**Background**

Fibre links in 19-inch cabinets end at a patch panel. A cable enters at the rear, its fibres are spliced to pigtails, and patch cords plug in at the front. Installers can often reach a cabinet only from the aisle. We need a 1U sliding fibre patch panel, which brings splices and slack out in front of the rack. It is sold empty; adapters, pigtails, glands and cable are the installer's.

**Goals**

- Take 24 fibres on SC duplex adapters (opening 26.2 x 9.6 mm, M2 screws 30.7 mm apart) and hold 24 splices in protectors 2.4 to 3 mm thick and 40 to 60 mm long.
- Open by at least 210 mm, without tools, with all splices, slack and cable ties reachable from above.
- Stop at full opening, yet come out without tools for bench work.
- Slide with at most 30 N while carrying 20 N of contents, and not jam when pushed at one end of its front.
- Lock shut, and show from the aisle whether it is locked.
- Bend no fibre tighter than 30 mm radius.

**Constraints**

- Rack: EIA-310, 1U, 482.6 mm wide, M6 fixings 465.1 x 31.75 mm apart; everything behind the posts within 450 mm.
- Depth behind the posts at most 280 mm when mounted flush, without glands. It must also mount at least 25 mm recessed.
- Rear: four PG13.5 glands (22 mm holes) for cables of 6 to 12 mm, and one entry where a drop cable up to 10 mm wide can be laid in.
- Fully open, it must stay in its guides under 250 N sideways at the front.
- Indoor use, IP20 with glands and adapters fitted. Cable metalwork and enclosure can be bonded to the rack's earth.
- Mass at most 3 kg, empty.
- 10,000 a year, at a works cost of at most 25 euros.

**Design reasoning**

## What the open drawer has to survive

The hard case is the open drawer. It stands more than 210 mm out of a shallow case, and someone catches its front with 250 N sideways. The second case is daily use: one hand pushes at one end of the front, and the drawer must not skew and jam.

For a push at offset e on guides of length L, the side forces are F·e/L at each end. The drawer jams once friction exceeds L/(2e). The hand will be near a latch, about 207 mm from the middle, so the limit is L/414. I take painted steel on painted steel as 0.10 to 0.25.

## Main choices

| Question | Option | Result |
|---|---|---|
| Slide | Single stage at the brief's limits: 280 long, 210 out | 70 mm guided; jams from a friction of 0.17. Rejected |
| | Bought ball slides | Run easily, but take about 25 mm of width and much of a 25-euro budget. Rejected |
| | **Sheet carriage between case and drawer** | 120 mm guided at the shorter stage; jams only from 0.29 |
| Adapters | Lying down | Between the latch knobs, neighbouring screw holes would be 0.6 mm apart. Rejected |
| | **Upright, 35 mm pitch** | 25.4 mm between openings for fingers |
| Underside | Full floor | Adds 0.80 kg. Rejected |
| | **Two ledges and three straps** | The shut drawer's floor closes the bottom |
| Lock | Thumbscrews | Several turns each, and a loose one looks like a tight one. Rejected |
| | **Push-pull plunger latches** | One push; the knob's place shows the state |

The floor figure is 411 x 242 x 1.21 mm of steel, 0.94 kg, less 0.14 kg for the straps.

## A slide in two stages

The housing is 435 mm wide and 242 deep. The carriage slides 124 mm on its ledges, and the drawer 112 mm on the carriage, which gives 236 mm. The rearmost tie bridge then ends 29 mm in front of the housing.

Right out, the drawer's sides lie 135 mm in the carriage. The 250 N becomes 250 x 247/135 = 457 N on one runner's tip, and 250 x 356/120 = 742 N at the housing's mouth. Each runner therefore has a foot 34 mm wide, lying flat against the side load, and a web 17 mm high. Its weakest section is at a slot 122 mm behind the tip: 457 x 122 / 336 mm³ = 166 MPa. That is near the yield of DC01, so 250 N is a proof load and no working load.

Side clearance is about 0.53 mm a side at each stage, and 0.4 mm after coating. The carriage's heels have 0.75 mm under the housing's top, and the drawer's sides as much under the carriage's claws, so the front can droop 0.75 x 236/120 + 0.75 x 112/132 = 2.1 mm before paint takes up some of the play.

## Stopping, and coming out on purpose

Each drawer side ends in a tooth that meets a claw on the carriage. Each heel meets a tab bent out of the housing's side. The teeth stand on tails that run 5 mm past the rear wall, so they dip when the front is raised. At 18 degrees they pass under the claws, and the drawer lifts out without tools.

Pushed home, the front plate meets the runners' tips, and a tab under each runner meets the first strap.

## Locking at the front

A bought nylon latch snaps into a 7.9 mm hole at each end of the plate. Its relaxed jaws, 8.5 mm across, pass an 8.9 mm hole in a keeper folded from the housing's side. Pushing the knob 5 mm spreads them. A collar puts the keeper's rim further back, where the spread jaws are wider than the hole.

## Fibre path

Cables are tied to six bridges lanced from the drawer's floor, so a pull goes into steel. Slack runs round two half spools of 39 mm radius, loosely enough to pass outside the tray's hinges and catch: about 0.8 m a turn (π x 105 + 2 x 232 mm). Between the spools sits a tray with twelve splice places, two deep. Its lid opens to 160 degrees and leans on the housing.

## Pieces and processes

At 10,000 a year, turret punching suits the large sheets, because it needs no dedicated die. Dies pay for the ears and for the port pattern. Moulds pay for the fibre parts, with their clips and springy fingers.

| Piece | Count | Material | Process | What it asks of the shape |
|---|---|---|---|---|
| Housing | 1 | DC01, 1.2 mm | Turret punch, brake | Reliefs beside lip and keepers; one size of slot in the top |
| Cross strap | 3 | DC01, 1.2 mm | Sheared from coil | As thick as the ledges, for flush welds |
| Carriage | 1 | DC01, 1.5 mm | Turret punch, brake | Reliefs between webs and cross bar |
| Ear | 2 | DC01, 1.5 mm | Progressive die | Symmetric, so one piece serves both sides |
| Drawer | 1 | DC01, 1.2 mm | Turret punch, brake | Bridges all on one side |
| Front plate | 1 | DC01, 1.2 mm | Die, tapped, folded | A foot to weld to the drawer |
| Spool | 2 | ABS | Injection mould | Open cup, parted under its tabs |
| Splice tray | 1 | ABS | Injection mould | Windows under tabs and nibs |
| Tray lid | 1 | ABS | Injection mould | Parted through the pins' axis |

Steel gets about 70 microns of powder. Threads, latch holes, the earth points and the ears' seats are masked.

Bought parts are two latches, six M4 clinch nuts, five M3 standoffs, four M4 x 6 ear screws, four M3 x 5 screws with washers, and two M4 x 6 earth screws with toothed washers. The 1.2 mm sheet holds less than two turns of an M4 thread, and the carriage's 1.5 mm little more, hence the nuts.

## Order of assembly

1. Press in nuts and standoffs. Weld the straps into the housing and the front plate to the drawer. Coat.
2. Screw on the ears.
3. Fit the carriage's earth screw, and push the carriage in from behind until its tabs drop in front of the first strap.
4. Fit the other earth screw, latches, spools and tray to the drawer.
5. Draw the carriage out, hook the drawer in with its front raised, and lower it.
6. Snap in the lid, shut it, and push the drawer home.

## Check against the brief

Two needs are still missed: an open drawer that bears a leaning hand, and one that a knock can't unhook. The model that follows has neither the stronger ears and mouth nor the catch that they call for, and both hold up its release. So do the slide's friction and the carriage's steel, which must change as the table says.

| Target | Verdict |
|---|---|
| 24 SC fibres | Met: 12 duplex ports |
| 24 splices | Met: 12 places, two deep. The fingers end 19.4 mm from the middle, so a centred 40 mm protector lies in both of its pairs; with the combs 6.5 mm further out it would reach only one. The nibs' underside is 6.1 mm above the bed, for two protectors of 3 mm; 0.7 mm lower, these would stand 0.6 mm past it |
| Opening 210 mm, contents reachable | Met: 236 mm; with the panel recessed by 30 mm, 206 mm of that lie in front of the posts |
| Stops, yet comes out without tools | Met: teeth and claws, 18 degrees |
| 30 N to slide, no jam | To be tested; I estimate 10 to 26 N for a push at the middle, more at one end, and a jam only from a friction of 0.29. At one end the push is multiplied by 1/(1 - 414 x friction/120): 15 N at 0.10 and 28 N at 0.14, but about 190 N at 0.25. So the runners need liners or a slide coating that keeps friction below 0.14; the model has neither yet |
| Locks and shows it | Met: knob 15 mm proud when open, 10 when locked |
| Bend radius 30 mm | Spools met, about 38 mm at their narrowest; the whole path to be tested with fibre laid in |
| Rack, 450 mm | Met: 43.65 mm high, 442.4 mm over the screw heads |
| Depth 280 mm flush, recess 25 mm | Met: 248 mm, over the carriage's earth screw; recess up to 30 mm, which makes it 278 |
| Four glands, drop cable | Met: 22 mm holes; open slot 12 mm wide. The housing's top covers the slot even at full opening, so a drop cable is laid in with the drawer lifted out |
| 250 N sideways | To be tested; local yielding is likely at the contacts and ears, and the runner's 166 MPa is more than the 140 MPa that DC01 is sure to bear. The carriage needs a steel with a higher guaranteed yield, and the stronger ears and mouth must be sized for this load too |
| IP20 | Met by size: widest opening 12 mm, against a probe of 12.5 mm; shutters on the carriage close the rear corners |
| Earth | Met: bare points on the drawer's rear wall and on the carriage's right shutter, bare ear seats. Paint parts the carriage from both its neighbours, so without a point of its own it would stay unbonded |
| Mass 3 kg | Met as the model stands, at nominal thickness only: 2.95 kg, of which 0.06 kg is powder (0.57 m² x 70 microns, at about 1.5 g/cm³). Sheet 2% thicker, well within mill tolerance, uses up the rest, so a closer tolerance must be ordered or more steel taken out |
| 25 euros | Not costed; served by the plain sheet slide, shared ears and spools, and few dies. Material, labour, coating, bought parts and the tools' share must be priced before release |

The mass is the price of the side load: carriage and straps weigh about 0.52 kg. With a whole top, which alone weighs about 1 kg, the panel would come to 3.38 kg. So 96 slots of 11.5 x 43 mm take 0.43 kg out of the housing's top, at one stroke of the punch each. The drawer's floor gets none, as a fibre could drop through and be caught on a strap.

The slots leave bars 6 mm wide. If the top alone had to carry the 742 N at the mouth, over its width of 435 mm, each bar would take 742/435 x 17.5 = 30 N, and 30 x 15.8 / 7.26 mm³ = 65 MPa. The heels bear on the whole strip beside the slots.

At nominal thickness, that leaves 0.05 kg for the stronger ears and mouth, the drawer's catch and any liners. Whatever they add beyond it must come out elsewhere.

Other weak spots:

- The open drawer is no shelf. With its contents in, I expect the ears and the housing's mouth to begin yielding locally at about 45 N downward on the front. This is to be tested. A leaning hand gives more, so both must be made stronger; how much has to be worked out, and it adds mass.
- Lifting the front by about 60 mm at full opening can unhook the drawer, and a knock from below could drop it on someone. The drawer needs a catch, within reach in front of the housing, that a hand must release first. Its form has to be worked out: it must let the drawer's sides slide, and yet hold them down.
- The slides are painted, so drawer and carriage each need their own bonding lead from the installer, with a loop as long as the stroke: 236 mm for the drawer, 124 mm for the carriage.
- The cable needs a loop behind the panel as long as the stroke.
- A fibre that springs up from the drawer can enter a slot in the housing's top and be caught as the drawer slides, so slack and pigtails must lie under the spools' tabs before it is moved.
- At each end a latch knob stands 2.4 mm from the last port's opening, so that plug must be gripped in front of the knob.

design.py (build123d, millimetres) builds the pieces and their assembly, and ends with product, the parts list, where each made piece names the folder of its shop programs. Its other words: bodies: what moves as one, the first standing still; joins: how the copies of a body hold; joints: a tree, each at 0 in the pose drawn; after: joints that move first; holds_by: the pair that keeps a setting, or hand, or load; flexible: thin and springy; stops: copies that meet at the end of a range; order: each copy with the way it comes from, and how far; show: about six seconds of the product at work; stands: false if it is held, hung or bolted down; mounted: what a wall, door or bench holds; limbs: a latch, tab or flap that bends as part of its piece; carries: the load of its use; yearly: how many are made in a year; spec: the ratings, loads, sizes and flows of such a product; turn: leaves its place by turning; tools: tool points with their payload.

FILE: design.py
from math import asin, atan2, degrees, hypot, radians, sqrt, tan

from build123d import *


SIDES = (-1, 1)

# Sheet and rack (EIA-310, 1U)
T, BEND_R = 1.21, 1.2
RELIEF_W, RELIEF_PAST = 1.5, 0.8
RELIEF_L = T + BEND_R + RELIEF_PAST
RACK_W, HEIGHT = 482.6, 43.65
RACK_PITCH_X, RACK_PITCH_Z, RACK_SLOT = 465.1, 31.75, (10, 7)
NUT_HOLE = 5.4  # for an M4 clinch nut
STANDOFF_D, STANDOFF_L = 4.2, 5  # M3 clinch standoff
WASHER_T = 0.5
CROP = 1.5  # off free corners

# Housing: y = 0 is its mouth
WIDTH, DEPTH = 435, 242
LEDGE_W, STRAP_W = 12, 12  # underneath, three straps tie its two ledges together and carry the cables
STRAP_L, STRAPS_Y = WIDTH - 2 * LEDGE_W, (10, 92, DEPTH - STRAP_W)  # the carriage's cross bar stops short of the middle one
TOP_FRONT = 10.5
LIP_W, LIP_FRONT, LIP_ROOT, LIP_DROP, LIP_ANGLE = 404, 2.5, 15.3, 1.7, 18
LIP_RELIEF = LIP_ROOT + 1.2  # a notch on each side of the lip
KEEPER_W, KEEPER_LOW, KEEPER_TOP = 18, 25, 40.5
KEEPER_HOLE, KEEPER_COLLAR = 8.9, 2.3  # the collar's rim lies where the spread jaws are wider than the hole
KEEPER_RAISE = 0.2  # its hole lies a little high, as the paint raises the drawer
TOP_SLOT, TOP_SLOTS, TOP_PITCH, TOP_SLOTS_Y = (43, 11.5), (8, 12), (49, 17.5), 128  # they save mass, and stay clear of the heels

# Ears: the housing's nuts meet the upper of two rows of holes
EAR_T, EAR_R, EAR_CORNER = 1.52, 1.5, 2
EAR_L, EAR_TONGUE = 112, 22
EAR_HOLE, EAR_PITCH, EAR_FIRST, EAR_HOLES, EAR_ROW = 4.3, 15, 15, 7, 4
EAR_SCREWS_Y, EAR_SCREWS_Z = (EAR_FIRST, EAR_FIRST + 4 * EAR_PITCH), HEIGHT / 2 + EAR_ROW

# Carriage, the middle member of the slide: it follows the drawer half way out, under its edges. y = 0 is its tips
STROKE, CARRIAGE_STROKE = 236, 124
CARRIAGE_T, CARRIAGE_R, CARRIAGE_W, CARRIAGE_L = 1.52, 0.8, 431.5, DEPTH + 2
RUNNER_W, WEB_H, NOSE_H, NOSE_L = 34, 17, 7, 110
BAR_W, BAR_H, SHUTTER_W, SHUTTER_H = 14, 7, 17, 38
BAR_RELIEF = 2.5  # the tails of the drawer's sides pass beside the shutters
BAR_X = CARRIAGE_W / 2 - CARRIAGE_T - CARRIAGE_R - BAR_RELIEF
SLIDE_PLAY = 0.75  # above the heels and under the claws, before painting
HEEL_L, HEEL_REACH, HEEL_H = 22, 8, HEIGHT - 2 * T - SLIDE_PLAY
OUT_STOP_W, OUT_STOP_L, OUT_STOP_Z = 7, 4, 28  # a tab in each side of the housing, which a heel meets
OUT_STOP_Y = CARRIAGE_L - HEEL_L - CARRIAGE_STROKE - T / 2
IN_STOP_W, IN_STOP_L, IN_STOP_H, IN_STOP_X = 8, 6, 1, 192  # a tab under each tip, which meets the first strap
IN_STOP_RUN = IN_STOP_L - (sqrt(2) - 1) * IN_STOP_H  # its step takes up some of its length
IN_STOP_Y = STRAPS_Y[0] - IN_STOP_RUN
SIGHT_D = 4.5  # right out, the runners leave the drawer's holes open
SHUTTER_EARTH = (203, 22)  # M4 earth point in the right shutter, on bare metal; its nut passes beside the drawer's rear wall

# Drawer: y = 0 is its front edge, z = 0 its underside
DRAWER_W, SIDE_H = 427.4, 16
DRAWER_Z = T + CARRIAGE_T
FLOOR_Z = DRAWER_Z + T
REAR_W, REAR_H = 394, 36.5  # it passes between the keepers and under the lip
GLAND_D, GLAND_Z, GLANDS_X = 22, 20.5, (-170, -132, 132, 170)  # for PG13.5, whose hexagon clears the cross bar
DROP_W, DROP_H = 12, 16  # drop cable entry
EARTH_X = 40  # M4 earth point in the rear wall, on bare metal
TAIL_L = 5  # each side runs on past the rear wall, so that its end dips as the front is raised
SIDE_L = DEPTH + TAIL_L
TOOTH_L, TOOTH_H = 3, SIDE_H + SLIDE_PLAY + CARRIAGE_T  # a tooth ends each side and meets a claw of the carriage
CLAW_L, CLAW_REACH, CLAW_H = 4, 6.5, CARRIAGE_T + TOOTH_H
CLAW_Y = SIDE_L - TOOTH_L - CLAW_L - STROKE + CARRIAGE_STROKE
LIFT = 18  # only with its front raised by LIFT do the teeth pass the claws
BRIDGE_L, BRIDGE_W, BRIDGE_H = 26, 5, 3.5
RIGHT_BRIDGES = ((177, 96, 0), (177, 194, 0), (103.5, 196, 46))
BRIDGES = [(s * x, y, 90 - s * slant) for s in SIDES for x, y, slant in RIGHT_BRIDGES]
MIDDLE_Y, HOLE_D = 125.5, 3.5
RIGHT_HOLES = {198: (168.5, 203.5), 105: (55.5, MIDDLE_Y), 200: (19.5, 26.5, 33.5)}  # x: ys
HOLES = [(s * x, y) for s in SIDES for x, ys in RIGHT_HOLES.items() for y in ys]
SLOT, SLOTS_X, SLOT_Y = (8, 4), (-195, -77, 77, 195), 234

# Front plate: y = 0 is its back
PLATE_W, PLATE_R, PLATE_TOP_FLANGE, PLATE_CORNER = 431, 0.7, 10, 1
PLATE_FOOT, PLATE_LOW = 13.5, 0.6
PLATE_FOOT_W = 388
PLATE_RELIEF = FLOOR_Z + T + PLATE_R + RELIEF_PAST
PORTS, PORT_PITCH, PORT_Z = 12, 35, (FLOOR_Z + HEIGHT) / 2
PORT, PORT_SCREWS, PORT_THREAD = (9.6, 26.2), 30.7, 2  # SC duplex adapter, IEC 61754-4; its M2 x 6 screws get three pitches of thread
LATCH_X, LATCH_Z, LATCH_HOLE = 207, 34, 7.9

# Plunger latch, a bought unit: z = 0 is the plate's face
KNOB_D, KNOB_OUT, STEM_D, LATCH_TRAVEL = 14.5, 15, 5.5, 5
GROMMET_D, GROMMET_FLANGE = 11, 1.3
JAW_D, JAW_BORE, JAW_ROOT, JAW_TIP, JAW_SLIT = 8.5, 3.4, 1.4, 10, 1.2

# Mouldings
WALL, DRAFT, FLOOR_R = 1.5, 1, 0.6
BOSS_D, BOSS_HOLE, BOSS_H = 7.5, 4.5, STANDOFF_L - T + 0.2  # just proud of its standoff, so that the screw clamps it

# Half spool: its flat side lies on x = 0
SPOOL_X, DRUM_R, SPOOL_R, SPOOL_TAB_ANGLE, SPOOL_TAB_R, SPOOL_SCREW = 116, 39, 60, 30, 3, 21
SPOOL_H, SPOOL_WALL = 25, 2.2
PEG_D, PEG_H, PEG_X, PEG_Y = 2.9, 1, 12, 22

# Splice tray and lid
TRAY_X, TRAY_Y = 79, 46.3
TRAY_H = 13.7
FOOT_D, FOOT_H, FOOT_X, FOOT_Y = 3, 1.5, 61, 44  # the feet leave room for cable ties under the floor
MIDDLE_FOOT = (0, 9)  # what is left of the sprue
FEET = [MIDDLE_FOOT, *[(x, s * FOOT_Y) for x in (-FOOT_X, 0, FOOT_X) for s in SIDES]]
END_R, ENTRY_X, ENTRY_W = 62.5, 77.7, 13
BULGE_Y, BULGE_X, BULGE_ROOT = 48.6, 40, 47.5
TIE_HOLE, TIE_AT, TIE_PITCH = (3.4, 2.4), (71, 39.8), (5.5, 4.5)
TRAY_SCREW_X, TRAY_HOLE, TRAY_HOLES_X = 21.5, 5.3, (-45, -35, 0, 35, 45)
COMB_X, COMB_Y, COMB_L, COMB_W, COMB_RIB = 13, 27.8, 15, 30, 1.2  # so close that a 40 mm protector reaches all its fingers
SPLICES, SPLICE_PITCH = 6, 4.4
COMB_WINDOWS, COMB_WINDOW_W = ((-4.4, 5.2), (4.1, 6.2)), 2.2
COMBS = [Pos(s * COMB_X, y) * Rot(0, 0, 90 - 90 * s) for s in SIDES for y in (-COMB_Y, COMB_Y)]
BED_X, BED_Z = -0.4, 6  # protectors of 2.4 to 3 lie two deep on this rib, high enough for the fingers to spring
FINGER_L, FINGER_T, FINGER_GAP, FINGER_LEAN, FINGER_TOP = 4.6, 0.9, 3.1, 3, TRAY_H - 0.2  # 2.3 apart at the lower one
NIB_Z, NIB_LAND, NIB_GAP, NIB_MOUTH = 12.1, 0.5, 1.3, 2.5
TAB_T, TAB_R, TAB_GAP, TAB_REACH = 1.5, 2.8, 1.6, 18
SIDE_TAB, END_TAB, HOOK_TAB = (51, 38.5), (64.3, 15.7), (53.5, 0)  # centres of the tabs' round tips
END_TAB_TURN, END_TAB_FLARE = 15, 13
HOOK_X, HOOK_W, HOOK_T = 49.3, 16, 1.7
WINDOW_BITE = 0.45  # a window cuts so far into its wall, which gives that face draft
HINGE_X, HINGE_Y, HINGE_Z, HINGE_W = 61, 49.6, TRAY_H + WALL / 2, 7
PIN_D, CLIP_BORE, CLIP_THROAT, CLIP = 2.5, 2.8, 1.8, (3.4, 5.4)
CLIP_SLIT, CLIP_ROOT, CLIP_TOP = 1.2, 4.5, HINGE_Z + 1.8
CATCH_Y, CATCH_W, CATCH_T, CATCH_FOOT, CATCH_OPEN = 51.7, 11.5, 1.6, 9.5, 4.6
BARB, BARB_W, BARB_H, BARB_Z, BARB_WINDOW = 0.7, 3, 2, TRAY_H + WALL + 0.3, (3.6, 1.9)
TONGUE_W, TONGUE_Y = 2.5, 50.8
LID_RIB, LID_RIB_PITCH = (1, 87, 0.6), 37.5

# What the drawer carries
PEG_HOLES = [(s * (SPOOL_X + PEG_X), MIDDLE_Y + y) for s in SIDES for y in (-PEG_Y, PEG_Y)]
SCREWS_X = [s * x for x in (TRAY_SCREW_X, SPOOL_X + SPOOL_SCREW) for s in SIDES]
STANDOFFS = [(x, MIDDLE_Y) for x in (0, *SCREWS_X)]  # the middle one takes a user's own tray
EARTH = Pos(EARTH_X, DEPTH - STROKE, DRAWER_Z + GLAND_Z) * Rot(-90, 0, 0)
CARRIAGE_EARTH = Pos(SHUTTER_EARTH[0], CARRIAGE_L - CARRIAGE_STROKE, T + SHUTTER_EARTH[1]) * Rot(-90, 0, 0)  # this one is the carriage's
LATCHES = [Pos(s * LATCH_X, -STROKE - T, LATCH_Z) * Rot(90, 0, 0) for s in SIDES]

# The open lid leans on the housing's lip
FLOOR_AT = Vector(0, MIDDLE_Y - STROKE, FLOOR_Z)
TRAY_AT = FLOOR_AT + (0, 0, FOOT_H)
HINGE_AT = TRAY_AT + (0, HINGE_Y, HINGE_Z)
LEAN = (HEIGHT - LIP_DROP - HINGE_AT.Z, LIP_FRONT - HINGE_AT.Y)
LID_OPEN = 180 - degrees(atan2(*LEAN) + asin(WALL / 2 / hypot(*LEAN)))

BASE = (Align.CENTER, Align.CENTER, Align.MIN)
CORNER = (Align.MIN, Align.MIN, Align.MIN)


def folded(*points, t=T, r=BEND_R):
    """Section of bent sheet, about its middle line."""
    with BuildSketch() as section:
        with BuildLine():
            FilletPolyline(*points, radius=r + t / 2)
        trace(line_width=t)
    return section.sketch


def drafted_down(sketch, top, depth):
    """A prism that narrows downward from z = top, with its corners and lower edges rounded."""
    with BuildPart() as prism:
        with BuildSketch(Plane.XY.offset(top)) as section:
            add(sketch)
            fillet(section.vertices(), 2 * FLOOR_R)
        extrude(amount=-depth)
        draft(prism.faces().sort_by(Axis.Z)[1:-1], Plane.XY.offset(top), -DRAFT)
        fillet(prism.edges().group_by(Axis.Z)[0], FLOOR_R)
    return prism.part


def make_housing():
    side, top = (WIDTH - T) / 2, HEIGHT - T / 2
    with BuildPart() as housing:
        # Right half: top, side and ledge
        with BuildSketch(Plane.XZ):
            add(folded((0, top), (side, top), (side, T / 2), (STRAP_L / 2, T / 2)))
        extrude(amount=-DEPTH)
        # Stepped lip, which the front plate's flange covers
        with Locations((0, 0, KEEPER_TOP)):
            Box(WIDTH, TOP_FRONT, HEIGHT, align=CORNER, mode=Mode.SUBTRACT)
            Box(LIP_W / 2 + RELIEF_W, LIP_RELIEF, HEIGHT, align=CORNER, mode=Mode.SUBTRACT)
        with BuildSketch(Plane.YZ):
            foot = LIP_ROOT - LIP_DROP / tan(radians(LIP_ANGLE))
            add(folded((LIP_RELIEF, top), (LIP_ROOT, top), (foot, top - LIP_DROP), (LIP_FRONT, top - LIP_DROP)))
        extrude(amount=LIP_W / 2)
        # Latch keeper
        with Locations((side - T, 0, KEEPER_LOW - RELIEF_W)):
            Box(2 * T, RELIEF_L, HEIGHT, align=CORNER, mode=Mode.SUBTRACT)
        with BuildSketch(Plane.XY.offset(KEEPER_LOW)):
            add(folded((side, RELIEF_L), (side, T / 2), (WIDTH / 2 - KEEPER_W, T / 2)))
        extrude(amount=KEEPER_TOP - KEEPER_LOW)
        with Locations(Pos(LATCH_X, 0, LATCH_Z + KEEPER_RAISE) * Rot(-90, 0, 0)):
            Cylinder((KEEPER_HOLE + T) / 2, T + KEEPER_COLLAR, align=BASE)
            Cylinder(KEEPER_HOLE / 2, T + KEEPER_COLLAR, align=BASE, mode=Mode.SUBTRACT)
        # Holes for the ear's nuts, and the tab that stops the carriage
        with Locations(*[(side, y, EAR_SCREWS_Z) for y in EAR_SCREWS_Y]):
            Cylinder(NUT_HOLE / 2, 2 * T, rotation=(0, 90, 0), mode=Mode.SUBTRACT)
        with Locations((side, OUT_STOP_Y, OUT_STOP_Z)):
            Box(T, OUT_STOP_L, OUT_STOP_W, align=(Align.CENTER, Align.MIN, Align.CENTER), mode=Mode.SUBTRACT)
            Box(OUT_STOP_L, T, OUT_STOP_W, align=(Align.MAX, Align.CENTER, Align.CENTER))
        mirror(about=Plane.YZ)
        # Slots that lighten the top
        with BuildSketch(Plane.XY.offset(HEIGHT - T)):
            with Locations((0, TOP_SLOTS_Y)), GridLocations(*TOP_PITCH, *TOP_SLOTS):
                SlotOverall(*TOP_SLOT)
        extrude(amount=T, mode=Mode.SUBTRACT)
    return housing.part


def make_strap():
    with BuildPart() as strap:
        Box(STRAP_L, STRAP_W, T, align=(Align.CENTER, Align.MIN, Align.MIN))
    return strap.part


def make_carriage():
    t, half, sheet = CARRIAGE_T, CARRIAGE_W / 2, {"t": CARRIAGE_T, "r": CARRIAGE_R}
    web, back, behind = half - t / 2, CARRIAGE_L - t / 2, STROKE - CARRIAGE_STROKE
    with BuildPart() as carriage:
        # Right runner: a wide foot against side loads, and a web that tapers to the tip
        with BuildSketch(Plane.XZ):
            add(folded((half - RUNNER_W, t / 2), (web, t / 2), (web, WEB_H), **sheet))
        extrude(amount=-CARRIAGE_L)
        chamfer(carriage.edges().filter_by(Axis.Z).group_by(Axis.X)[0].sort_by(Axis.Y)[0], CROP)
        with BuildSketch(Plane.YZ):
            Polygon((0, NOSE_H), (NOSE_L, WEB_H), (0, WEB_H), align=None)
        extrude(amount=half, mode=Mode.SUBTRACT)
        # The claw holds the drawer's side down; the heel bears up against the housing's top
        for y, length, height, reach in ((CLAW_Y, CLAW_L, CLAW_H, CLAW_REACH), (CARRIAGE_L - HEEL_L, HEEL_L, HEEL_H, HEEL_REACH)):
            with BuildSketch(Plane.XZ.offset(-y)):
                add(folded((web, WEB_H), (web, height - t / 2), (half - reach, height - t / 2), **sheet))
            extrude(amount=-length)
        # Cross bar: its flange ends in a shutter, which closes the corner beside the drawer's rear wall
        with Locations((0, CARRIAGE_L - RELIEF_L, 0)):
            Box(BAR_X + BAR_RELIEF, RELIEF_L, t, align=CORNER, mode=Mode.SUBTRACT)
        with BuildSketch(Plane.YZ):
            add(folded((CARRIAGE_L - BAR_W, t / 2), (back, t / 2), (back, SHUTTER_H), **sheet))
        extrude(amount=BAR_X)
        with Locations((0, CARRIAGE_L - t, BAR_H)):
            Box(BAR_X - SHUTTER_W, t, HEIGHT, align=CORNER, mode=Mode.SUBTRACT)
        chamfer(carriage.edges().filter_by(Axis.Y).filter_by_position(Axis.Y, back - t / 2, back + t / 2).group_by(Axis.Z)[-1], CROP)
        # Holes, and the in-stop: a tab that steps down from its root at the front
        with BuildSketch():
            with Locations(*[(x, y - behind) for x, y in HOLES if x > half - RUNNER_W and y > behind]):
                Circle(SIGHT_D / 2)
            with Locations((SLOTS_X[-1], SLOT_Y - behind)):
                SlotOverall(*SLOT)
            with Locations((IN_STOP_X, IN_STOP_Y + IN_STOP_L / 2)):
                Rectangle(IN_STOP_W, IN_STOP_L)
        extrude(amount=t, mode=Mode.SUBTRACT)
        with BuildSketch(Plane.YZ.offset(IN_STOP_X)), Locations((IN_STOP_Y, 0)):
            step = [(0, 0), (IN_STOP_H, -IN_STOP_H), (IN_STOP_RUN, -IN_STOP_H)]
            Polygon(*step, *[(y, z + t) for y, z in step[::-1]], align=None)
        extrude(amount=IN_STOP_W / 2, both=True)
        mirror(about=Plane.YZ)
        # Earth point, in the right shutter only
        with BuildSketch(Plane.XZ.offset(-CARRIAGE_L)):
            with Locations(SHUTTER_EARTH):
                Circle(NUT_HOLE / 2)
        extrude(amount=t, mode=Mode.SUBTRACT)
    return carriage.part


def make_ear():
    """The right ear, about the middle of its height; turned over, it is the left one."""
    reach = (RACK_W - WIDTH) / 2
    with BuildPart() as ear:
        with BuildSketch():
            add(folded((EAR_T / 2, EAR_L), (EAR_T / 2, -EAR_T / 2), (reach, -EAR_T / 2), t=EAR_T, r=EAR_R))
        extrude(amount=HEIGHT / 2, both=True)
        with BuildSketch(Plane.YZ):
            with Locations(*[(TOP_FRONT + EAR_L / 2, s * (EAR_TONGUE + HEIGHT) / 2) for s in SIDES]):
                Rectangle(EAR_L, HEIGHT)
            with Locations(*[(EAR_FIRST + i * EAR_PITCH, s * EAR_ROW) for i in range(EAR_HOLES) for s in SIDES]):
                Circle(EAR_HOLE / 2)
        extrude(amount=EAR_T, mode=Mode.SUBTRACT)
        leg_corners = ear.edges().filter_by(Axis.X).filter_by(lambda e: e.center().Y > EAR_R and abs(e.center().Z) > 2 * EAR_ROW)
        fillet(leg_corners + ear.edges().filter_by(Axis.Y).group_by(Axis.X)[-1], EAR_CORNER)
        with BuildSketch(Plane.XZ):
            with Locations(((RACK_PITCH_X - WIDTH) / 2, 0)), GridLocations(0, RACK_PITCH_Z, 1, 2):
                SlotOverall(*RACK_SLOT)
        extrude(amount=EAR_T, mode=Mode.SUBTRACT)
    return ear.part


def tie_bridge():
    """A tie bridge along x, on the drawer's floor."""
    foot, crown, mitre = BRIDGE_L / 2, BRIDGE_L / 2 - BRIDGE_H, T / 2 * tan(radians(22.5))
    with BuildPart() as bridge:
        with BuildSketch(Plane.XZ):
            Polygon((0, BRIDGE_H), (crown - mitre, BRIDGE_H), (foot - mitre, 0), (foot + mitre, 0), (foot + mitre, T),
                    (crown + mitre, BRIDGE_H + T), (0, BRIDGE_H + T), align=None)
            mirror(about=Plane.YZ)
        extrude(amount=BRIDGE_W / 2, both=True)
    return bridge.part

def make_drawer():
    side, rear_bend = (DRAWER_W - T) / 2, DEPTH - RELIEF_L
    with BuildPart() as drawer:
        # Floor and sides; each side ends in a tail with a tooth
        with BuildSketch(Plane.XZ):
            add(folded((-side, TOOTH_H), (-side, T / 2), (side, T / 2), (side, TOOTH_H)))
        extrude(amount=-SIDE_L)
        with BuildSketch(Plane.YZ):
            Polygon((0, SIDE_H), (SIDE_L - TOOTH_L, SIDE_H), (SIDE_L - TOOTH_L, TOOTH_H), (0, TOOTH_H), align=None)
            with Locations((rear_bend, 0)):
                Rectangle(RELIEF_L + TAIL_L, RELIEF_L, align=CORNER[:2])
        extrude(amount=DRAWER_W, both=True, mode=Mode.SUBTRACT)
        # Rear wall, with the cable entries and the earth point
        with BuildSketch(Plane.YZ):
            add(folded((rear_bend, T / 2), (DEPTH - T / 2, T / 2), (DEPTH - T / 2, REAR_H)))
        extrude(amount=REAR_W / 2, both=True)
        chamfer(drawer.edges().filter_by(Axis.Y).group_by(Axis.Z)[-1], CROP)
        with BuildSketch(Plane.XZ.offset(-DEPTH)):
            with Locations(*[(x, GLAND_Z) for x in GLANDS_X]):
                Circle(GLAND_D / 2)
            with Locations((0, REAR_H)):
                SlotOverall(2 * DROP_H, DROP_W, rotation=90)
            with Locations((EARTH_X, GLAND_Z)):
                Circle(NUT_HOLE / 2)
        extrude(amount=T, mode=Mode.SUBTRACT)
        # Holes, and the openings that the bridges leave
        bridges = [Pos(x, y) * Rot(0, 0, turn) for x, y, turn in BRIDGES]
        with BuildSketch():
            with Locations(*HOLES, *PEG_HOLES):
                Circle(HOLE_D / 2)
            with Locations(*STANDOFFS):
                Circle(STANDOFF_D / 2)
            with Locations(*[(x, SLOT_Y) for x in SLOTS_X]):
                SlotOverall(*SLOT)
            with Locations(*bridges):
                Rectangle(BRIDGE_L, BRIDGE_W)
        extrude(amount=T, mode=Mode.SUBTRACT)
        with Locations(*bridges):
            add(tie_bridge())
    return drawer.part


def make_front_plate():
    face, top, foot = -T / 2, HEIGHT - T / 2, FLOOR_Z + T / 2
    with BuildPart() as plate:
        with BuildSketch(Plane.YZ):
            add(folded((face, PLATE_LOW), (face, top), (PLATE_TOP_FLANGE - T, top), r=PLATE_R))
        extrude(amount=PLATE_W / 2, both=True)
        # Foot, which laps the drawer's floor
        Box(PLATE_FOOT_W + 2 * RELIEF_W, 4 * T, PLATE_RELIEF, align=BASE, mode=Mode.SUBTRACT)
        with BuildSketch(Plane.YZ):
            add(folded((face, PLATE_RELIEF), (face, foot), (PLATE_FOOT - T, foot), r=PLATE_R))
        extrude(amount=PLATE_FOOT_W / 2, both=True)
        flange_corners = plate.edges().filter_by(Axis.Z).filter_by_position(Axis.Y, 2 * T, PLATE_FOOT)
        lower_corners = plate.edges().filter_by(Axis.Y).group_by(Axis.Z)[0].group_by(lambda e: abs(e.center().X))[-1]
        fillet(flange_corners + lower_corners, PLATE_CORNER)
        # Ports, with a tapped hole above and below each
        with BuildSketch(Plane.XZ):
            with Locations((0, PORT_Z)):
                with GridLocations(PORT_PITCH, 0, PORTS, 1):
                    Rectangle(*PORT)
                with GridLocations(PORT_PITCH, PORT_SCREWS, PORTS, 2):
                    Circle(PORT_THREAD / 2)
            with Locations((-LATCH_X, LATCH_Z), (LATCH_X, LATCH_Z)):
                Circle(LATCH_HOLE / 2)
        extrude(amount=T, mode=Mode.SUBTRACT)
    return plate.part


def screw_boss():
    """Adds a boss at each current place; it sits round a standoff."""
    Cylinder(BOSS_D / 2, BOSS_H, align=BASE)
    Cylinder(BOSS_HOLE / 2, BOSS_H, align=BASE, mode=Mode.SUBTRACT)


def half_drum(inset=0):
    with BuildSketch() as drum:
        Circle(DRUM_R - inset)
        split(bisect_by=Plane.YZ.offset(inset))
    return drum.sketch

def make_spool():
    under_tabs, spread = SPOOL_H - SPOOL_WALL, 2 * SPOOL_R * tan(radians(SPOOL_TAB_ANGLE / 2))
    with BuildPart() as spool:
        with BuildSketch(Plane.XY.offset(under_tabs)) as rim:
            with PolarLocations(0, 3, SPOOL_TAB_ANGLE / 2 - 90, 180 - SPOOL_TAB_ANGLE, endpoint=True):
                Polygon((0, 0), (2 * SPOOL_R, -spread), (2 * SPOOL_R, spread), align=None)
            Circle(SPOOL_R, mode=Mode.INTERSECT)
            add(half_drum())
            fillet(rim.vertices().filter_by(lambda v: hypot(v.X, v.Y) > SPOOL_R - 1 or v.X > 1), SPOOL_TAB_R)
        extrude(amount=SPOOL_WALL)
        add(drafted_down(half_drum(), under_tabs, under_tabs))
        add(drafted_down(half_drum(SPOOL_WALL), SPOOL_H, under_tabs), mode=Mode.SUBTRACT)
        with Locations((SPOOL_SCREW, 0)):
            screw_boss()
        with Locations((PEG_X, -PEG_Y, -PEG_H), (PEG_X, PEG_Y, -PEG_H)):
            Cylinder(PEG_D / 2, PEG_H, align=BASE)
    return spool.part


def tray_outline(inset=0):
    """Round ends, four corner entries, and sides that bulge; the entries stay open when it is inset."""
    side, bulge = TRAY_Y - inset, BULGE_Y - inset
    with BuildSketch() as outline:
        SlotOverall(2 * (TRAY_X - inset), 2 * (END_R - inset))
        Rectangle(2 * TRAY_X, 2 * side, mode=Mode.INTERSECT)
        with GridLocations(0, 2 * TRAY_Y - ENTRY_W, 1, 2):
            Rectangle(2 * (ENTRY_X + inset), ENTRY_W - 2 * inset)
        right = [(BULGE_X, -bulge), (BULGE_ROOT, -side), (BULGE_ROOT, side), (BULGE_X, bulge)]
        Polygon(*right, *[(-x, -y) for x, y in right], align=None)
    return outline.sketch


def tray_tabs(grow=0):
    """The ten tabs that keep fibres down; grown, the windows under them."""
    r = TAB_R + grow
    near = Vector(0, r).rotate(Axis.Z, END_TAB_FLARE)
    far = near + Vector(TAB_REACH, 0).rotate(Axis.Z, END_TAB_FLARE)
    inside = tray_outline(WALL - WINDOW_BITE)
    with BuildSketch() as tabs:
        with Locations(SIDE_TAB):
            SlotCenterPoint((0, TAB_REACH / 2), (0, 0), 2 * r)
        with Locations(Pos(*END_TAB) * Rot(0, 0, END_TAB_TURN)):
            Circle(r)
            Polygon((near.X, -near.Y), (far.X, -far.Y), far, near, align=None)
        with Locations(HOOK_TAB):
            Circle(r)
            Rectangle(HOOK_TAB[0] - HOOK_X - HOOK_T / 2 + WINDOW_BITE, 2 * r, align=(Align.MAX, Align.CENTER))
        mirror(about=Plane.XZ)
        mirror(about=Plane.YZ)
        add(inside, mode=Mode.INTERSECT)
    return tabs.sketch


def comb_windows(with_fingers):
    """Places and lengths of the combs' windows. Every other one has fingers, so that each pair has room to spread."""
    return [(comb * Pos(x, (i - (SPLICES - 1) / 2) * SPLICE_PITCH), length) for comb in COMBS for i in range(SPLICES)
            for n, (x, length) in enumerate(COMB_WINDOWS) if (i % 2 == n) == with_fingers]


def finger_pair():
    """Two fingers that lean together, with a lead-in above their nibs; a window opens the room between them."""
    with BuildPart() as pair:
        with BuildSketch():
            Rectangle(FINGER_L, FINGER_GAP + 2 * FINGER_T)
        extrude(amount=FINGER_TOP, taper=FINGER_LEAN)
        with BuildSketch(Plane.YZ):
            right = [(NIB_GAP / 2, 0), (NIB_GAP / 2, NIB_Z + NIB_LAND), (NIB_MOUTH / 2, FINGER_TOP)]
            Polygon(*right, *[(-y, z) for y, z in right[::-1]], align=None)
        extrude(amount=FINGER_L, both=True, mode=Mode.SUBTRACT)
    return pair.part


def tray_windows():
    """The room under the tabs, the fingers' nibs and the catch's barb, open to the underside."""
    with BuildPart() as windows:
        with BuildSketch():
            add(tray_tabs(TAB_GAP))
        extrude(amount=TRAY_H - TAB_T, taper=DRAFT)
        with BuildSketch():
            for place, length in comb_windows(True):
                with Locations(place):
                    Rectangle(length, FINGER_GAP)
        extrude(amount=NIB_Z, taper=FINGER_LEAN)
        with BuildSketch():
            with Locations((0, -CATCH_Y + CATCH_T / 2 - WINDOW_BITE)):
                Rectangle(*BARB_WINDOW, align=(Align.CENTER, Align.MIN))
        extrude(amount=BARB_Z, taper=DRAFT)
    return windows.part


def clip_opening():
    """A hinge clip's lead-in, throat, bore and slit, seen along x."""
    with BuildSketch() as opening:
        with Locations((HINGE_Y, HINGE_Z)):
            Circle(CLIP_BORE / 2)
            Polygon((0, -0.2), (CLIP_THROAT, 2.6), (-CLIP_THROAT, 2.6), align=None)
            Rectangle(CLIP_THROAT, CLIP_BORE, align=(Align.CENTER, Align.MIN))
        with Locations((HINGE_Y, CLIP_ROOT)):
            RectangleRounded(CLIP_SLIT, HINGE_Z - CLIP_ROOT, CLIP_SLIT / 3, align=(Align.CENTER, Align.MIN))
    return opening.sketch


def make_tray():
    with BuildPart() as tray:
        # Pan, open at the four corner entries
        with BuildSketch():
            add(tray_outline())
        extrude(amount=TRAY_H, taper=DRAFT)
        add(drafted_down(tray_outline(WALL), TRAY_H, TRAY_H - WALL), mode=Mode.SUBTRACT)
        # Splice combs: a bed between two end ribs, and a pair of fingers for each place
        with BuildSketch(Plane.XY.offset(WALL)), Locations(*COMBS):
            with Locations((BED_X, 0)):
                Rectangle(COMB_RIB, COMB_W)
            with GridLocations(0, COMB_W, 1, 2):
                Rectangle(COMB_L, COMB_RIB)
        extrude(amount=BED_Z - WALL, taper=DRAFT)
        with Locations(*[place for place, _ in comb_windows(True)]):
            add(finger_pair())
        # Posts of the two inner tabs
        with BuildSketch():
            with GridLocations(2 * HOOK_X, 0, 2, 1):
                Rectangle(HOOK_T, HOOK_W)
        extrude(amount=TRAY_H, taper=DRAFT)
        # Catch: a foot, a springy arm and a barb with a ramp
        with Locations((0, -CATCH_Y, 0)):
            Box(CATCH_FOOT, CATCH_Y - TRAY_Y, WALL, align=(Align.CENTER, Align.MIN, Align.MIN))
        with BuildSketch():
            with Locations((0, -CATCH_Y)):
                Rectangle(CATCH_W, CATCH_T)
        extrude(amount=BARB_Z + BARB_H, taper=DRAFT / 2)
        with BuildSketch(Plane.YZ), Locations((-CATCH_Y, BARB_Z)):
            tip = CATCH_Y - TONGUE_Y + BARB
            Polygon((0, 0), (tip, 0), (tip, BARB_H / 4), (CATCH_T / 4, BARB_H), (0, BARB_H), align=None)
        extrude(amount=BARB_W / 2, both=True)
        # Hinge clips, slit so that the pins snap in
        clips = [(s * HINGE_X, HINGE_Y) for s in SIDES]
        with BuildSketch(), Locations(*clips):
            Rectangle(*CLIP)
        extrude(amount=CLIP_TOP, taper=DRAFT)
        with BuildSketch(), Locations(*clips):
            Rectangle(CLIP[0], HINGE_Y - TRAY_Y + WALL / 2, align=(Align.CENTER, Align.MAX))
        extrude(amount=CLIP_ROOT, taper=DRAFT)
        with BuildSketch(Plane.YZ):
            add(clip_opening())
        extrude(amount=TRAY_X, both=True, mode=Mode.SUBTRACT)
        # Tabs over their windows
        with BuildSketch(Plane.XY.offset(TRAY_H - TAB_T)):
            add(tray_tabs())
        extrude(amount=TAB_T)
        add(tray_windows(), mode=Mode.SUBTRACT)
        # Holes in the floor
        with BuildSketch():
            with GridLocations(2 * TIE_AT[0], 2 * TIE_AT[1], 2, 2), GridLocations(*TIE_PITCH, 2, 2):
                RectangleRounded(*TIE_HOLE, 0.8)
            with Locations(*[(x, 0) for x in TRAY_HOLES_X]):
                Circle(TRAY_HOLE / 2)
            for place, length in comb_windows(False):
                with Locations(place):
                    Rectangle(length, COMB_WINDOW_W)
        extrude(amount=WALL, mode=Mode.SUBTRACT)
        # It stands on seven feet and on its two screw bosses
        with Locations((0, 0, -FOOT_H)):
            with Locations(*FEET):
                Cylinder(FOOT_D / 2, FOOT_H, align=BASE)
            with GridLocations(2 * TRAY_SCREW_X, 0, 2, 1):
                screw_boss()
    return tray.part


def make_lid():
    """As it lies when shut, with z = 0 in its middle plane."""
    outline, cheek = tray_outline(), (HINGE_W - CLIP[0]) / 2
    with BuildPart() as lid:
        with BuildSketch():
            add(outline)
            Rectangle(TONGUE_W, TONGUE_Y, align=(Align.CENTER, Align.MAX))
            with GridLocations(2 * HINGE_X, 0, 2, 1), GridLocations(HINGE_W - cheek, 0, 2, 1):
                Rectangle(cheek, HINGE_Y, align=(Align.CENTER, Align.MIN))
        extrude(amount=WALL / 2, both=True)
        with Locations((-HINGE_X, HINGE_Y), (HINGE_X, HINGE_Y)):
            Cylinder(PIN_D / 2, HINGE_W, rotation=(0, 90, 0))
        with Locations((0, 0, -WALL / 2 - LID_RIB[2])), GridLocations(LID_RIB_PITCH, 0, 3, 1):
            Box(*LID_RIB, align=BASE)
    return lid.part


def make_grommet():
    """Its four jaws are relaxed, and pass the keeper's hole."""
    flange, bore, neck, jaw = GROMMET_D / 2, STEM_D / 2 + 0.1, LATCH_HOLE / 2 - 0.05, JAW_D / 2
    with BuildPart() as grommet:
        with BuildSketch(Plane.XZ):
            Polygon((bore, GROMMET_FLANGE), (flange - 1, GROMMET_FLANGE), (flange, 0.5), (flange, 0), (neck, 0), (neck, -JAW_ROOT),
                    (jaw, -JAW_ROOT), (jaw, -7), (bore, -JAW_TIP), (JAW_BORE / 2, -JAW_TIP), (JAW_BORE / 2, -8.4), (jaw - 1, -6),
                    (jaw - 1, -JAW_ROOT), (bore, -JAW_ROOT), align=None)
        revolve(axis=Axis.Z)
        with Locations((0, 0, -JAW_ROOT - JAW_TIP)), PolarLocations(0, 2, 0, 180):
            Box(GROMMET_D, JAW_SLIT, JAW_TIP, align=BASE, mode=Mode.SUBTRACT)
    return grommet.part


def make_plunger():
    """Pulled out, its bead draws the drawer by the jaws' tips; pushed in, its stem spreads them behind the keeper."""
    stem, knob, shoulder = STEM_D / 2, KNOB_D / 2, GROMMET_FLANGE + LATCH_TRAVEL
    with BuildPart() as plunger:
        with BuildSketch(Plane.XZ):
            with BuildLine():
                Polyline((0, KNOB_OUT), (0, -JAW_TIP - 1.5), (1.5, -JAW_TIP - 1.5), (2.3, -JAW_TIP), (1.6, -JAW_TIP), (1.6, -7.6),
                         (stem, -5.2), (stem, shoulder), (stem + 0.4, shoulder), (stem + 0.4, shoulder + 1.5))
                RadiusArc((stem + 0.4, shoulder + 1.5), (knob, KNOB_OUT - 2.4), 5.5)
                Line((knob, KNOB_OUT - 2.4), (knob, KNOB_OUT - 1.1))
                RadiusArc((knob, KNOB_OUT - 1.1), (0, KNOB_OUT), -25)
            make_face()
        revolve(axis=Axis.Z)
    return plunger.part


def make_ear_screw():
    """ISO 7380 M4 x 6."""
    with BuildPart() as screw:
        with BuildSketch(Plane.XZ):
            with BuildLine():
                Polyline((1.6, 2.2), (0, 2.2), (0, -6), (2, -6), (2, 0), (3.8, 0), (3.8, 0.35))
                RadiusArc((1.6, 2.2), (3.8, 0.35), 4.3)
            make_face()
        revolve(axis=Axis.Z)
        with BuildSketch(Plane.XY.offset(2.2)):
            RegularPolygon(2.5 / 2, 6, major_radius=False)
        extrude(amount=-1.4, mode=Mode.SUBTRACT)
    return screw.part


def make_pan_screw(d, length, head_d, head_h):
    """ISO 7045."""
    with BuildPart() as screw:
        Cylinder(head_d / 2, head_h, align=BASE)
        fillet(screw.edges().sort_by(Axis.Z)[-1], head_h / 2)
        with Locations((0, 0, -length)):
            Cylinder(d / 2, length, align=BASE)
        with BuildSketch(Plane.XY.offset(head_h)):
            Rectangle(d, 0.7)
            Rectangle(0.7, d)
        extrude(amount=-1.4, mode=Mode.SUBTRACT)
    return screw.part


def make_ring(outside, bore, height):
    """A washer or a standoff."""
    with BuildPart() as ring:
        Cylinder(outside / 2, height, align=BASE)
        Hole(bore / 2)
    return ring.part


def make_clinch_nut():
    """M4, with its shank below z = 0."""
    with BuildPart() as nut:
        Cylinder(7.9 / 2, 2, align=BASE)
        with Locations((0, 0, -0.9)):
            Cylinder(NUT_HOLE / 2, 0.9, align=BASE)
        Hole(2)
    return nut.part


if __name__ == "__main__":
    ear, spool, grommet, plunger = make_ear(), make_spool(), make_grommet(), make_plunger()
    ear_screw, nut, floor_screw = make_ear_screw(), make_clinch_nut(), make_pan_screw(3, 5, 5.6, 2.4)
    strap, standoff, washer = make_strap(), make_ring(STANDOFF_D, 3, STANDOFF_L), make_ring(7, 3.2, WASHER_T)
    toothed_washer, earth_screw = make_ring(8, 4.3, WASHER_T), make_pan_screw(4, 6, 8, 3.1)
    ear_holes = [Pos(s * WIDTH / 2, y, EAR_SCREWS_Z) * Rot(0, 90 * s, 0) for s in SIDES for y in EAR_SCREWS_Y]
    nut_holes = [*[(place, T) for place in (*ear_holes, EARTH)], (CARRIAGE_EARTH, CARRIAGE_T)]
    assembly = Compound(children=[
        make_housing(),  # Housing-1
        *[Pos(0, y, 0) * strap for y in STRAPS_Y],  # Cross strap
        *[place * Pos(0, 0, -t) * Rot(180, 0, 0) * nut for place, t in nut_holes],  # Clinch nut
        *[Pos(s * WIDTH / 2, 0, HEIGHT / 2) * Rot(0, 90 - 90 * s, 0) * ear for s in SIDES],  # Ear
        *[place * Pos(0, 0, EAR_T) * ear_screw for place in ear_holes],  # Ear screw
        Pos(0, -CARRIAGE_STROKE, T) * make_carriage(),  # Carriage-1
        Pos(0, -STROKE, DRAWER_Z) * make_drawer(),  # Drawer-1
        *[place * toothed_washer for place in (EARTH, CARRIAGE_EARTH)],  # Toothed washer
        *[place * Pos(0, 0, WASHER_T) * earth_screw for place in (EARTH, CARRIAGE_EARTH)],  # Earth screw
        *[Pos(x, y - STROKE, DRAWER_Z) * standoff for x, y in STANDOFFS],  # Standoff
        Pos(0, -STROKE, 0) * make_front_plate(),  # Front plate-1
        *[place * grommet for place in LATCHES],  # Latch grommet
        *[place * plunger for place in LATCHES],  # Latch plunger
        *[Pos(FLOOR_AT + (s * SPOOL_X, 0, 0)) * Rot(0, 0, 90 - 90 * s) * spool for s in SIDES],  # Spool
        Pos(TRAY_AT) * make_tray(),  # Splice tray-1
        Pos(HINGE_AT) * Rot(-LID_OPEN, 0, 0) * Pos(0, -HINGE_Y, 0) * make_lid(),  # Tray lid-1
        *[Pos(FLOOR_AT + (x, 0, BOSS_H)) * washer for x in SCREWS_X],  # Washer
        *[Pos(FLOOR_AT + (x, 0, BOSS_H + WASHER_T)) * floor_screw for x in SCREWS_X],  # Floor screw
    ])


def copies(name, count=2):
    return [f"{name}-{i + 1}" for i in range(count)]


STEEL = {"material": "steel DC01", "finish": "#2e2e30 paint"}
PLASTIC = {"material": "ABS", "finish": "white plastic"}
LATCH = {"bought": "plunger latch, push-pull, for a 7.9 hole", "material": "PA6", "finish": "black plastic", "grams": 1}

product = {
    "name": "1U sliding fibre patch panel",
    "yearly": 10000,
    "pieces": {
        "Housing": {"folder": "housing", **STEEL},
        "Cross strap": {"folder": "cross_strap", **STEEL},
        "Carriage": {"folder": "carriage", **STEEL},
        "Ear": {"folder": "ear", **STEEL},
        "Drawer": {"folder": "drawer", **STEEL},
        "Front plate": {"folder": "front_plate", **STEEL},
        "Spool": {"folder": "spool", **PLASTIC},
        "Splice tray": {"folder": "splice_tray", **PLASTIC},
        "Tray lid": {"folder": "tray_lid", **PLASTIC},
        "Latch grommet": {**LATCH, "flexible": True},
        "Latch plunger": LATCH,
        "Ear screw": {"bought": "ISO7380 M4x6"},
        "Clinch nut": {"bought": "CLINCH M4"},
        "Floor screw": {"bought": "ISO7045 M3x5"},
        "Washer": {"bought": "ISO7089 M3"},
        "Standoff": {"bought": "STANDOFF M3x5"},
        "Earth screw": {"bought": "ISO7045 M4x6"},
        "Toothed washer": {"bought": "toothed washer DIN 6798 A M4", "material": "spring steel", "finish": "zinc steel", "grams": 0.1},
    },
    "bodies": {
        "housing": ["Housing-1"],
        "carriage": ["Carriage-1", "Clinch nut-6", "Toothed washer-2", "Earth screw-2"],
        "drawer": ["Drawer-1", "Front plate-1", "Splice tray-1", *copies("Spool"), *copies("Latch grommet"),
                   *copies("Standoff", 5), *copies("Washer", 4), *copies("Floor screw", 4),
                   "Clinch nut-5", "Toothed washer-1", "Earth screw-1"],
        "lid": ["Tray lid-1"],
        "knob 1": ["Latch plunger-1"],
        "knob 2": ["Latch plunger-2"],
    },

    "joins": [
        *[[strap, "Housing-1", "weld"] for strap in copies("Cross strap", 3)],  # butt welds in a jig, dressed flush
        *[[nut, "Housing-1", "press"] for nut in copies("Clinch nut", 4)],
        *[[part, "Drawer-1", "press"] for part in (*copies("Standoff", 5), "Clinch nut-5")],
        ["Clinch nut-6", "Carriage-1", "press"],
        ["Front plate-1", "Drawer-1", "weld"],  # spot welds
        *[[grommet, "Front plate-1", "snap"] for grommet in copies("Latch grommet")],
        ["Tray lid-1", "Splice tray-1", "snap"],  # only the hinge pins snap into their clips, and they still turn there
    ],
    "joints": [
        # The lid is shut first, but it is no lock: left open, it is swung shut by the housing's lip
        {"name": "carriage", "type": "slide", "on": "housing", "moves": "carriage", "at": [0, 0, T], "axis": [0, 1, 0],
         "range": [0, CARRIAGE_STROKE], "after": {"lid": LID_OPEN}},
        # The two slides make up the STROKE. With its front raised by LIFT, the drawer unhooks and comes out
        {"name": "drawer", "type": "slide", "on": "carriage", "moves": "drawer", "at": [0, 0, DRAWER_Z], "axis": [0, 1, 0],
         "range": [0, STROKE - CARRIAGE_STROKE], "after": {"lid": LID_OPEN}},
        # A hand swings the lid; open, it leans on the lip, and shut, the catch holds it
        {"name": "lid", "type": "hinge", "on": "drawer", "moves": "lid", "at": HINGE_AT, "axis": [1, 0, 0],
         "range": [0, LID_OPEN], "after": {"catch": CATCH_OPEN}, "holds_by": "hand"},
        *[{"name": f"latch {n}", "type": "slide", "on": "drawer", "moves": f"knob {n}", "at": place.position, "axis": [0, 1, 0],
           "range": [0, LATCH_TRAVEL]} for n, place in enumerate(LATCHES, 1)],
    ],
    "limbs": [
        {"name": "catch", "of": "Splice tray-1", "box": [[-CATCH_W, -CATCH_Y - 2, WALL + 0.5], [CATCH_W, -BULGE_Y - 1, BARB_Z + 3]],
         "at": TRAY_AT + (0, -CATCH_Y, WALL + 0.5), "axis": [1, 0, 0], "range": [0, CATCH_OPEN]},
    ],
    "stops": [
        {"joint": "carriage", "at": 0, "between": ["Carriage-1", "Housing-1"]},
        {"joint": "carriage", "at": CARRIAGE_STROKE, "between": ["Carriage-1", "Cross strap-1"]},
        {"joint": "drawer", "at": 0, "between": ["Drawer-1", "Carriage-1"]},
        {"joint": "drawer", "at": STROKE - CARRIAGE_STROKE, "between": ["Front plate-1", "Carriage-1"]},
        {"joint": "lid", "at": 0, "between": ["Tray lid-1", "Housing-1"]},
        {"joint": "lid", "at": LID_OPEN, "between": ["Tray lid-1", "Splice tray-1"]},
    ],
    "order": [
        {"put": ["Housing-1"]},
        *[{"put": [f"Clinch nut-{2 * n - 1}", f"Clinch nut-{2 * n}"], "path": [[-25 * s, 0, 0], [0, 0, -30]]}
          for s, n in zip(SIDES, (1, 2))],
        {"put": copies("Cross strap", 3), "from": [0, 0, -1], "travel": 25},
        *[step for s, n in zip(SIDES, (1, 2)) for step in (
            {"put": [f"Ear-{n}"], "from": [s, 0, 0], "travel": 20},
            {"put": [f"Ear screw-{2 * n - 1}", f"Ear screw-{2 * n}"], "from": [s, 0, 0], "travel": 20})],
        {"group": "carriage", "steps": [
            {"put": ["Carriage-1"]},
            {"put": ["Clinch nut-6"], "path": [[0, -10, 0], [0, 0, 30]]},
            {"put": ["Toothed washer-2"], "from": [0, 1, 0], "travel": 10},
            {"put": ["Earth screw-2"], "from": [0, 1, 0], "travel": 10}]},
        # The carriage goes in from behind; its in-stops ride over the straps and drop in front of the first
        {"put": ["@carriage"], "turn": {"at": [0, CARRIAGE_L - CARRIAGE_STROKE, T], "axis": [1, 0, 0], "angle": -0.3},
         "from": [0, 1, 0], "travel": CARRIAGE_STROKE + DEPTH + 10},
        {"group": "drawer", "steps": [
            {"put": ["Drawer-1"]},
            {"put": copies("Standoff", 5), "from": [0, 0, -1], "travel": 10},
            {"put": ["Clinch nut-5"], "path": [[0, -10, 0], [0, 0, 30]]},
            {"put": ["Front plate-1"], "from": [0, -1, 0], "travel": 20},
            {"put": ["Toothed washer-1"], "from": [0, 1, 0], "travel": 10},
            {"put": ["Earth screw-1"], "from": [0, 1, 0], "travel": 10},
            *[{"put": [f"Latch grommet-{n}", f"Latch plunger-{n}"], "from": [0, -1, 0], "travel": 20} for n in (1, 2)],
            {"put": ["Splice tray-1", *copies("Spool")], "from": [0, 0, 1], "travel": 45},
            {"put": copies("Washer", 4), "from": [0, 0, 1], "travel": 45},
            {"put": copies("Floor screw", 4), "from": [0, 0, 1], "travel": 45}]},
        {"put": ["@drawer"], "turn": {"at": [0, DEPTH - STROKE - T - BEND_R, FLOOR_Z + BEND_R], "axis": [1, 0, 0], "angle": -LIFT},
         "path": [[0, -40, 0], [0, 0, 60]]},
        {"put": ["Tray lid-1"], "from": [0, 0, 1], "travel": 50},
    ],
    "show": [
        {"move": {"lid": LID_OPEN, "catch": CATCH_OPEN}, "seconds": 1},
        {"move": {"catch": 0}, "seconds": 0.2},
        {"move": {"drawer": STROKE - CARRIAGE_STROKE}, "seconds": 0.7},
        {"move": {"carriage": CARRIAGE_STROKE}, "seconds": 0.7},
        {"move": {"latch 1": LATCH_TRAVEL, "latch 2": LATCH_TRAVEL}, "seconds": 0.5},
        {"move": {"latch 1": 0, "latch 2": 0}, "seconds": 0.5},
        {"move": {"drawer": 0}, "seconds": 0.7},
        {"move": {"carriage": 0}, "seconds": 0.7},
        {"move": {"catch": CATCH_OPEN}, "seconds": 0.2},
        {"move": {"lid": 0, "catch": 0}, "seconds": 1},
    ],
    "carries": [{"on": ["Drawer-1"], "newtons": 20}],  # adapters, pigtails and cable
    "stands": False,
    "mounted": copies("Ear"),
    "spec": {
        "size": [RACK_W, None, None], "grams": 2890,
        "loads": [{"on": "Front plate-1", "newtons": 250, "way": [1, 0, 0]}],  # sideways, with the drawer right out
        "mates": [["Ear-1", "rack 19 1U"]],
        "swap": {"pull": [0, -1, 0], "grip": "Latch plunger-1", "release": "latch 1", "tools": False},  # both knobs are pulled
    },
}
